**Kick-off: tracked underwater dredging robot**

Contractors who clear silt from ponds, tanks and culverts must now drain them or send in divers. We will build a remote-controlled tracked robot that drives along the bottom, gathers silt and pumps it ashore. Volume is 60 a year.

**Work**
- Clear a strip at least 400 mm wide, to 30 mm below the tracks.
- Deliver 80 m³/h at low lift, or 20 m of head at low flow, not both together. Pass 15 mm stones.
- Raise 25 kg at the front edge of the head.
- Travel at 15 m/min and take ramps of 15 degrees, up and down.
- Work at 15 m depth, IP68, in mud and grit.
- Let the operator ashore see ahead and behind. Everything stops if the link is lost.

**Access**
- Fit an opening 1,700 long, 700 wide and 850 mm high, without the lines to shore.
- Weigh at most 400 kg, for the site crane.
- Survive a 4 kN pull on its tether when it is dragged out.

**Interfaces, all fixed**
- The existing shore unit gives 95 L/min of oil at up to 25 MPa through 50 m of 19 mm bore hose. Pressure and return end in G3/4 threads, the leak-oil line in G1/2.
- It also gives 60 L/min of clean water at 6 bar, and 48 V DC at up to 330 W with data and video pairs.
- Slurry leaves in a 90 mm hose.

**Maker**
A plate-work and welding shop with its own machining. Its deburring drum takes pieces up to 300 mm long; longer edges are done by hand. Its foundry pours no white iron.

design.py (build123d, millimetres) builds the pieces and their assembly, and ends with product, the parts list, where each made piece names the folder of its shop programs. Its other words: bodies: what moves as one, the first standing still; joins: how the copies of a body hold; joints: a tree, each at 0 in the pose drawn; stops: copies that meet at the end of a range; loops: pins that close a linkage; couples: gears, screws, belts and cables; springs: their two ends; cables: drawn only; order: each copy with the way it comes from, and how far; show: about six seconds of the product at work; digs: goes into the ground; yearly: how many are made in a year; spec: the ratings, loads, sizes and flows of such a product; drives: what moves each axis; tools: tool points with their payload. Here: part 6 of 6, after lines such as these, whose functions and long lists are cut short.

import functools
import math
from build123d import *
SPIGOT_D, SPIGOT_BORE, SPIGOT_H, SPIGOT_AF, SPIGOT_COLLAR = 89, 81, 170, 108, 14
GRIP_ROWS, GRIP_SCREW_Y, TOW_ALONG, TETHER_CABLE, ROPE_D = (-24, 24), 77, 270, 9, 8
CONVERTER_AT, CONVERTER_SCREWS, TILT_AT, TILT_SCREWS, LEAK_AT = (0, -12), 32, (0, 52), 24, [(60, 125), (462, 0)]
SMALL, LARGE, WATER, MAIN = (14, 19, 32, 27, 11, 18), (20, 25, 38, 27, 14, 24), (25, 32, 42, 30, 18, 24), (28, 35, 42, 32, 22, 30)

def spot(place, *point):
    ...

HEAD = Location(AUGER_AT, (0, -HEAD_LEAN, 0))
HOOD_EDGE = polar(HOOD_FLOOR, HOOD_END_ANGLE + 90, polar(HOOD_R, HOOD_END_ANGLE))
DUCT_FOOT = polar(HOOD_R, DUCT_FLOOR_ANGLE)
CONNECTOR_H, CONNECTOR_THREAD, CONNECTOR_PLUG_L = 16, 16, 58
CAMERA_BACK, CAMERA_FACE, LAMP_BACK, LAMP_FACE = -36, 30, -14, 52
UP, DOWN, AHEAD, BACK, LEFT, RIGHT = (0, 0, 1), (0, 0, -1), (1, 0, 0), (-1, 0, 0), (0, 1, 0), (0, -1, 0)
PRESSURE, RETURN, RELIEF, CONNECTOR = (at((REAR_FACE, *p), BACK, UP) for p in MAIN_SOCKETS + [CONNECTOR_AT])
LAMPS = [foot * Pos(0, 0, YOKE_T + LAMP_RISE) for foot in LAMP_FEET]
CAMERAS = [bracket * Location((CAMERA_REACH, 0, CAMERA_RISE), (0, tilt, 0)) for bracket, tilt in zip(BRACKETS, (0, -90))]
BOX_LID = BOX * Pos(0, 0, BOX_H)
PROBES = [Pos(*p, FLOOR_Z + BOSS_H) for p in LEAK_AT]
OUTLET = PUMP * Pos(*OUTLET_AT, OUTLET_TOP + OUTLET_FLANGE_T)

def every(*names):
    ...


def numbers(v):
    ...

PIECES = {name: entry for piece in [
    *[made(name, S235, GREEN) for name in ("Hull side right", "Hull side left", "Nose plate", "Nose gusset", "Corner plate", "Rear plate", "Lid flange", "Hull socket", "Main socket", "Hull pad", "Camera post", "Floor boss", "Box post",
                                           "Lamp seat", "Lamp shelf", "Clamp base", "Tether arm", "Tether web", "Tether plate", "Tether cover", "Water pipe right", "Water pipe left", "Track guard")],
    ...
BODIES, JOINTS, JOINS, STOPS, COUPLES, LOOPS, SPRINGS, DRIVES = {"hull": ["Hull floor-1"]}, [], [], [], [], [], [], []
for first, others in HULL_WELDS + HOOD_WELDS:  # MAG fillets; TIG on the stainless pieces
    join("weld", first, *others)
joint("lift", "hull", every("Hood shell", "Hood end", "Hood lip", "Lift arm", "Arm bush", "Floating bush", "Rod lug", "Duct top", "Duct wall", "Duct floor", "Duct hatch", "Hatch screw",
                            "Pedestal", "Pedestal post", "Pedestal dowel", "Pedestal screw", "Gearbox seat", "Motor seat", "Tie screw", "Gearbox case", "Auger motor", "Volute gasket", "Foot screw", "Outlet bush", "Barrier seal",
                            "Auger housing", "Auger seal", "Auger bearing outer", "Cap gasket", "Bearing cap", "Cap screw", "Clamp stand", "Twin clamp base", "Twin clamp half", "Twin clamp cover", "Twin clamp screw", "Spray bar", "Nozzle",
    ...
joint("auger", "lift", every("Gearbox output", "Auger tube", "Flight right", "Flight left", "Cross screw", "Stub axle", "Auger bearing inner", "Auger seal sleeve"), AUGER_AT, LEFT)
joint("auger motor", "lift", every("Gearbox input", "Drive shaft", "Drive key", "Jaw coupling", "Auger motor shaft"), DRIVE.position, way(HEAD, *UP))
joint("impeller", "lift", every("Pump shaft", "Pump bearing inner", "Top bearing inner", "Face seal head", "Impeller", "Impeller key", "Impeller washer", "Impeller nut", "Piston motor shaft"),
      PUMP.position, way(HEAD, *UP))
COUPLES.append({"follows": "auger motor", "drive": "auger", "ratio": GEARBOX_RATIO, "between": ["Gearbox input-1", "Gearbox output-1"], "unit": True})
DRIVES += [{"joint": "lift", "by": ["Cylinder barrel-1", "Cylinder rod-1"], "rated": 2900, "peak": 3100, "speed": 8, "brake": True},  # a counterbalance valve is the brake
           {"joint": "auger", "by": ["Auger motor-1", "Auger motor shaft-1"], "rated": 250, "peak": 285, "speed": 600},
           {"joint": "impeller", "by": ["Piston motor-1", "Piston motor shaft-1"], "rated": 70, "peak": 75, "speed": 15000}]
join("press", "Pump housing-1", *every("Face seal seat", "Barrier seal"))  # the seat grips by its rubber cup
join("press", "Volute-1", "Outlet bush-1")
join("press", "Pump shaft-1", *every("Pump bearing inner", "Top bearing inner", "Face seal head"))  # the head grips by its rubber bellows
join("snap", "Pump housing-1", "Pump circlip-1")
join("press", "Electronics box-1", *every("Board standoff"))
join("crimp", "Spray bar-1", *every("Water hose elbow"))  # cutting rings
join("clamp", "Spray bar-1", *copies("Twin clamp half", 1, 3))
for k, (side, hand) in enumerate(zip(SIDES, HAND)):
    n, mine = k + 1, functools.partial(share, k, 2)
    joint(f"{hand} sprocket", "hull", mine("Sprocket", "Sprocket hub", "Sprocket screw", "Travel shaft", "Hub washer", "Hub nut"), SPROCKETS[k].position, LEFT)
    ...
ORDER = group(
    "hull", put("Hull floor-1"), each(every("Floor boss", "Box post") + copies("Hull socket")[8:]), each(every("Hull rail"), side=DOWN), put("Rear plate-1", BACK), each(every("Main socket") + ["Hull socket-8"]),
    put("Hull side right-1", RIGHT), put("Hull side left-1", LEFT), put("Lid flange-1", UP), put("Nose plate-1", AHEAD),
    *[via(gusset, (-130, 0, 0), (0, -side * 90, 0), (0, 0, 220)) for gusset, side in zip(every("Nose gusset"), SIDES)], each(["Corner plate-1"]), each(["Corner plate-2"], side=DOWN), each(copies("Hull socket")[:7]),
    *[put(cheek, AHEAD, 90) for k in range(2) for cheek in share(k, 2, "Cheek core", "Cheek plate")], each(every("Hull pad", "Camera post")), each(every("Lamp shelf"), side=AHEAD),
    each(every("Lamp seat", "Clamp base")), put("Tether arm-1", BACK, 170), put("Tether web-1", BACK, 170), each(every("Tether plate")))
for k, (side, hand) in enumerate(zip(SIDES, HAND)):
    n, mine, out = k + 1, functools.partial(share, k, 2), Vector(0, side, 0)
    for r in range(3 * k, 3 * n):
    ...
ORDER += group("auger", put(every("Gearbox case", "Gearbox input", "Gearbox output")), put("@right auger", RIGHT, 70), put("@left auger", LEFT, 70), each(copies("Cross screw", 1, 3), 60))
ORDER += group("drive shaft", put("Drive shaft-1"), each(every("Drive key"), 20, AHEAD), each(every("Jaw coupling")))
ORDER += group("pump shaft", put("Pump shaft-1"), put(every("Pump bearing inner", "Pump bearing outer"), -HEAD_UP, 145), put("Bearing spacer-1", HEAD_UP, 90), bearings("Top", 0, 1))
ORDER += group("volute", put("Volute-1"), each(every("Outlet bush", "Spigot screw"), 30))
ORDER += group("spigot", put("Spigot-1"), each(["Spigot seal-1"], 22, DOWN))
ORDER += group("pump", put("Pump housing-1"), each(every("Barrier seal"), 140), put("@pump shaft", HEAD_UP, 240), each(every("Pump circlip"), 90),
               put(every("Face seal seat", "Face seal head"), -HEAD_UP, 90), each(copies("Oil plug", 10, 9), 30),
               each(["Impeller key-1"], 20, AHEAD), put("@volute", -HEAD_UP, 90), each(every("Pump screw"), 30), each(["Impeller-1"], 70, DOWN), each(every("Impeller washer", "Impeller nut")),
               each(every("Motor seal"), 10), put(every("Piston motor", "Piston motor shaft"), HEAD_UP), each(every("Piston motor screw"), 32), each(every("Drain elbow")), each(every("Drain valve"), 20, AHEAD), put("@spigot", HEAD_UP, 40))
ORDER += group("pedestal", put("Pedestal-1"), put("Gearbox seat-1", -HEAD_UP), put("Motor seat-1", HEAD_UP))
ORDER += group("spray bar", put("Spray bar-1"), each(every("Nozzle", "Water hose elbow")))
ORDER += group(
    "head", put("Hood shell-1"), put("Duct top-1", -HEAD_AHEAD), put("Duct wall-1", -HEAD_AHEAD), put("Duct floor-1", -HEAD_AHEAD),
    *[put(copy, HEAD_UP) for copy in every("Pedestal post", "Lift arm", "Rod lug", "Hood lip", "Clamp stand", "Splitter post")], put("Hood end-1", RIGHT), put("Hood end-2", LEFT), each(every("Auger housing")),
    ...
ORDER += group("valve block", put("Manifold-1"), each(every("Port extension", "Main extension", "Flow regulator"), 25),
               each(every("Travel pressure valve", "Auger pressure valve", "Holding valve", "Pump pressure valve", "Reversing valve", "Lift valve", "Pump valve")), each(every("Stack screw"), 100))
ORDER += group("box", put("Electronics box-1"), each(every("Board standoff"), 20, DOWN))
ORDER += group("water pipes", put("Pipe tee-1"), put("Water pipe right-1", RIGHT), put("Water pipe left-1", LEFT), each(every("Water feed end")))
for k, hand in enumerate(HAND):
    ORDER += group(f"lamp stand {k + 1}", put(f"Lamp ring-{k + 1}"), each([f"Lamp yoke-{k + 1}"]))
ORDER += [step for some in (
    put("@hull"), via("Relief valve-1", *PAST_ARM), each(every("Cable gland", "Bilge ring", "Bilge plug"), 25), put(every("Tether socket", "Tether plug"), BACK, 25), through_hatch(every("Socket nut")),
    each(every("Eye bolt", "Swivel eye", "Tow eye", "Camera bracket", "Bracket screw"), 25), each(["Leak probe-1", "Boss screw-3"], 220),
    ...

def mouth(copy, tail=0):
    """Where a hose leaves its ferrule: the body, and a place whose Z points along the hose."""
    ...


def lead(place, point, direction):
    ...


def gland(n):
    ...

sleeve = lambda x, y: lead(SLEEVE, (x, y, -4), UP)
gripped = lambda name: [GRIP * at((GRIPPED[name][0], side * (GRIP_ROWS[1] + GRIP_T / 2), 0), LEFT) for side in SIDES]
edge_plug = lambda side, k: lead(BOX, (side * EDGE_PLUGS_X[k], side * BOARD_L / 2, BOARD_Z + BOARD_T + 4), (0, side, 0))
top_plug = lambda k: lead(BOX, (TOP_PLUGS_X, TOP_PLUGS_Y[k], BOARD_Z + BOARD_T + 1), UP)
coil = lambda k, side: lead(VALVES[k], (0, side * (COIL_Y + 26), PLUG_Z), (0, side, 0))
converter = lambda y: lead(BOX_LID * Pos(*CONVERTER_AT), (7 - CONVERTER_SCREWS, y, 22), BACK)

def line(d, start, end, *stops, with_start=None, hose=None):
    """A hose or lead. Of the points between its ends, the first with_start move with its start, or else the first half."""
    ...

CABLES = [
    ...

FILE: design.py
    line(SMALL[0], mouth("Small hose end-5"), mouth("Small hose end-9"), (166, -233, 326), (252, -250, 352), (337, -205, 376), (419, -148, 381)),  # auger

    line(SMALL[0], mouth("Small hose end-6"), mouth("Small hose end-10"), (219, -230, 327), (307, -221, 351), (368, -154, 364), (428, -94, 366)),  # auger
    line(SMALL[0], mouth("Small hose end-7"), mouth("Small hose end-12"), (162, 230, 325), (250, 251, 345), (338, 201, 353), (422, 117, 364)),  # lift
    line(SMALL[0], mouth("Small hose end-8"), mouth("Small hose end-11"), (220, 228, 328), (304, 212, 351), (364, 142, 363), (428, 88, 365)),  # lift
    line(LARGE[0], mouth("Large hose end-4"), mouth("Large hose end-5"), (393, 164, 356), (331, 227, 365), (239, 242, 363), (158, 225, 348)),  # case drain
    line(TETHER_CABLE, lead(CONNECTOR, (0, 0, CONNECTOR_PLUG_L), UP), sleeve(32, 0), (-93, -30, 408), (-107, -24, 469), (-132, 23, 504), (-193, 71, 478), (-252, 134, 457), (-313, 181, 415), *gripped("cable"), (-264, 166, 168), (-208, 203, 78), (-150, 291, 34), (-133, 406, 29)),  # tether cable, 48 V
    line(8, lead(CONNECTOR, (0, 0, -CONNECTOR_THREAD), DOWN), converter(-30), (62, -28, 403), (113, -28, 445), (223, -35, 446)),  # the connector's tails
    line(6, converter(-18), top_plug(0), (370, -29, 429)),  # 24 V, two cores of 1.5 mm2
    line(4, converter(12), top_plug(1), (369, -2, 427)),  # RS-485 and video pairs branch off the tether cable beside the converter
    line(4, lead(BOX_LID * Pos(*TILT_AT), (7 - TILT_SCREWS, -10, 14), BACK), top_plug(2), (370, 28, 423)),  # tilt sensor
    line(4, lead(PROBES[0], (34, 0, 4), AHEAD), edge_plug(1, 1), (164, 140, 287), (290, 170, 288), (392, 201, 302), (373, 178, 389)),  # rear leak probe
    line(4, lead(PROBES[1], (34, 0, 4), AHEAD), edge_plug(1, 1), (528, 14, 296), (510, 60, 308), (465, 108, 296), (439, 184, 347), (426, 125, 387)),  # front leak probe, on the same two terminals
    line(5, edge_plug(-1, 0), lead(LAMPS[0], (LAMP_BACK - 10, 0, 0), BACK), (452, -115, 410), (485, -142, 420), *gland(1), (555, -169, 469), (510, -193, 477), (439, -192, 482), (414, -205, 505)),  # front lamp
    line(5, edge_plug(1, 6), lead(CAMERAS[0], (CAMERA_BACK - 10, 0, 0), BACK), (448, 125, 408), (480, 162, 415), *gland(2), (558, 161, 460), (559, 141, 480), (569, 146, 505), (578, 166, 509)),  # front camera, led round the sling
    line(5, edge_plug(-1, 6), lead(CAMERAS[1], (CAMERA_BACK - 10, 0, 0), BACK), (355, -150, 405), (250, -190, 415), (131, -205, 405), (63, -170, 360), *gland(3), (-44, -168, 367), (-53, -190, 401), (-42, -199, 435), (-35, -173, 454)),  # rear camera
    line(5, edge_plug(1, 0), lead(LAMPS[1], (LAMP_BACK - 10, 0, 0), BACK), (355, 150, 405), (250, 190, 415), (130, 205, 405), (60, 170, 360), *gland(4), (-46, 196, 361), (-40, 229, 420), (-43, 194, 469)),  # rear lamp
    line(4, coil(0, -1), edge_plug(-1, 5), (345, -120, 432), (382, -118, 402)),  # right track coil
    line(4, coil(1, -1), edge_plug(-1, 4), (298, -126, 439), (350, -135, 422), (392, -120, 400)),  # left track coil
    line(4, coil(2, -1), edge_plug(-1, 3), (252, -132, 439), (340, -145, 422), (400, -125, 400)),  # auger coil
    line(4, coil(3, -1), edge_plug(-1, 2), (205, -136, 438), (330, -155, 422), (408, -130, 400)),  # lift coil
    line(4, coil(4, -1), edge_plug(-1, 1), (160, -140, 437), (320, -165, 422), (416, -135, 400)),  # pump coil
    line(4, coil(0, 1), edge_plug(1, 2), (346, 123, 434), (390, 118, 409)),  # right track coil
    line(4, coil(1, 1), edge_plug(1, 3), (301, 128, 439), (355, 135, 424), (399, 120, 404)),  # left track coil
    line(4, coil(2, 1), edge_plug(1, 4), (255, 135, 439), (343, 145, 424), (410, 128, 403)),  # auger coil
    line(4, coil(3, 1), edge_plug(1, 5), (208, 139, 438), (332, 155, 424), (418, 133, 403)),  # lift coil
]

product = {
    "name": "Tracked underwater dredging robot",
    "yearly": 60,
    "pieces": PIECES,
    "bodies": BODIES,
    "joins": JOINS,
    "joints": JOINTS,
    "stops": STOPS,
    "loops": LOOPS,
    "couples": COUPLES,
    "springs": SPRINGS,
    "drives": DRIVES,
    "cables": CABLES,
    "order": ORDER,
    "digs": every("Hood shell", "Hood end", "Flight right", "Flight left"),
    "tools": [{"on": "Hood shell-1", "at": numbers(spot(HEAD, HOOD_EDGE[0], 0, HOOD_EDGE[1])), "payload_kg": 25}],
    "show": [{"move": {"lift": 22}, "seconds": 1.2}, {"move": {"lift": -4, "auger": 360, "impeller": 1440}, "seconds": 1.6},
             {"move": {"right sprocket": 180, "left sprocket": 180, "auger": 1080, "impeller": 4320}, "seconds": 2.6, "steady": True}, {"move": {"lift": 0}, "seconds": 0.8}],
    "spec": {"grams": 300000,
             "size": [1507, 627, 710], "volts": 48, "watts": 330, "ip": 68, "mates": [["Main socket-1", "G3/4"], ["Hull socket-8", "G1/2"]],
             "loads": [{"joint": "auger", "newton_metres": 250}, {"joint": "impeller", "newton_metres": 70}, {"in": "Volute-1", "bar": 3}],
             # the pump moves silt in water
             "flows": [{"of": "water", "bar": 3, "in": numbers(spot(HEAD, DUCT_FOOT[0] - 20, 0, 0)), "out": numbers(spot(OUTLET, 0, 0, SPIGOT_H - 10)), "bore": 40}]},
}
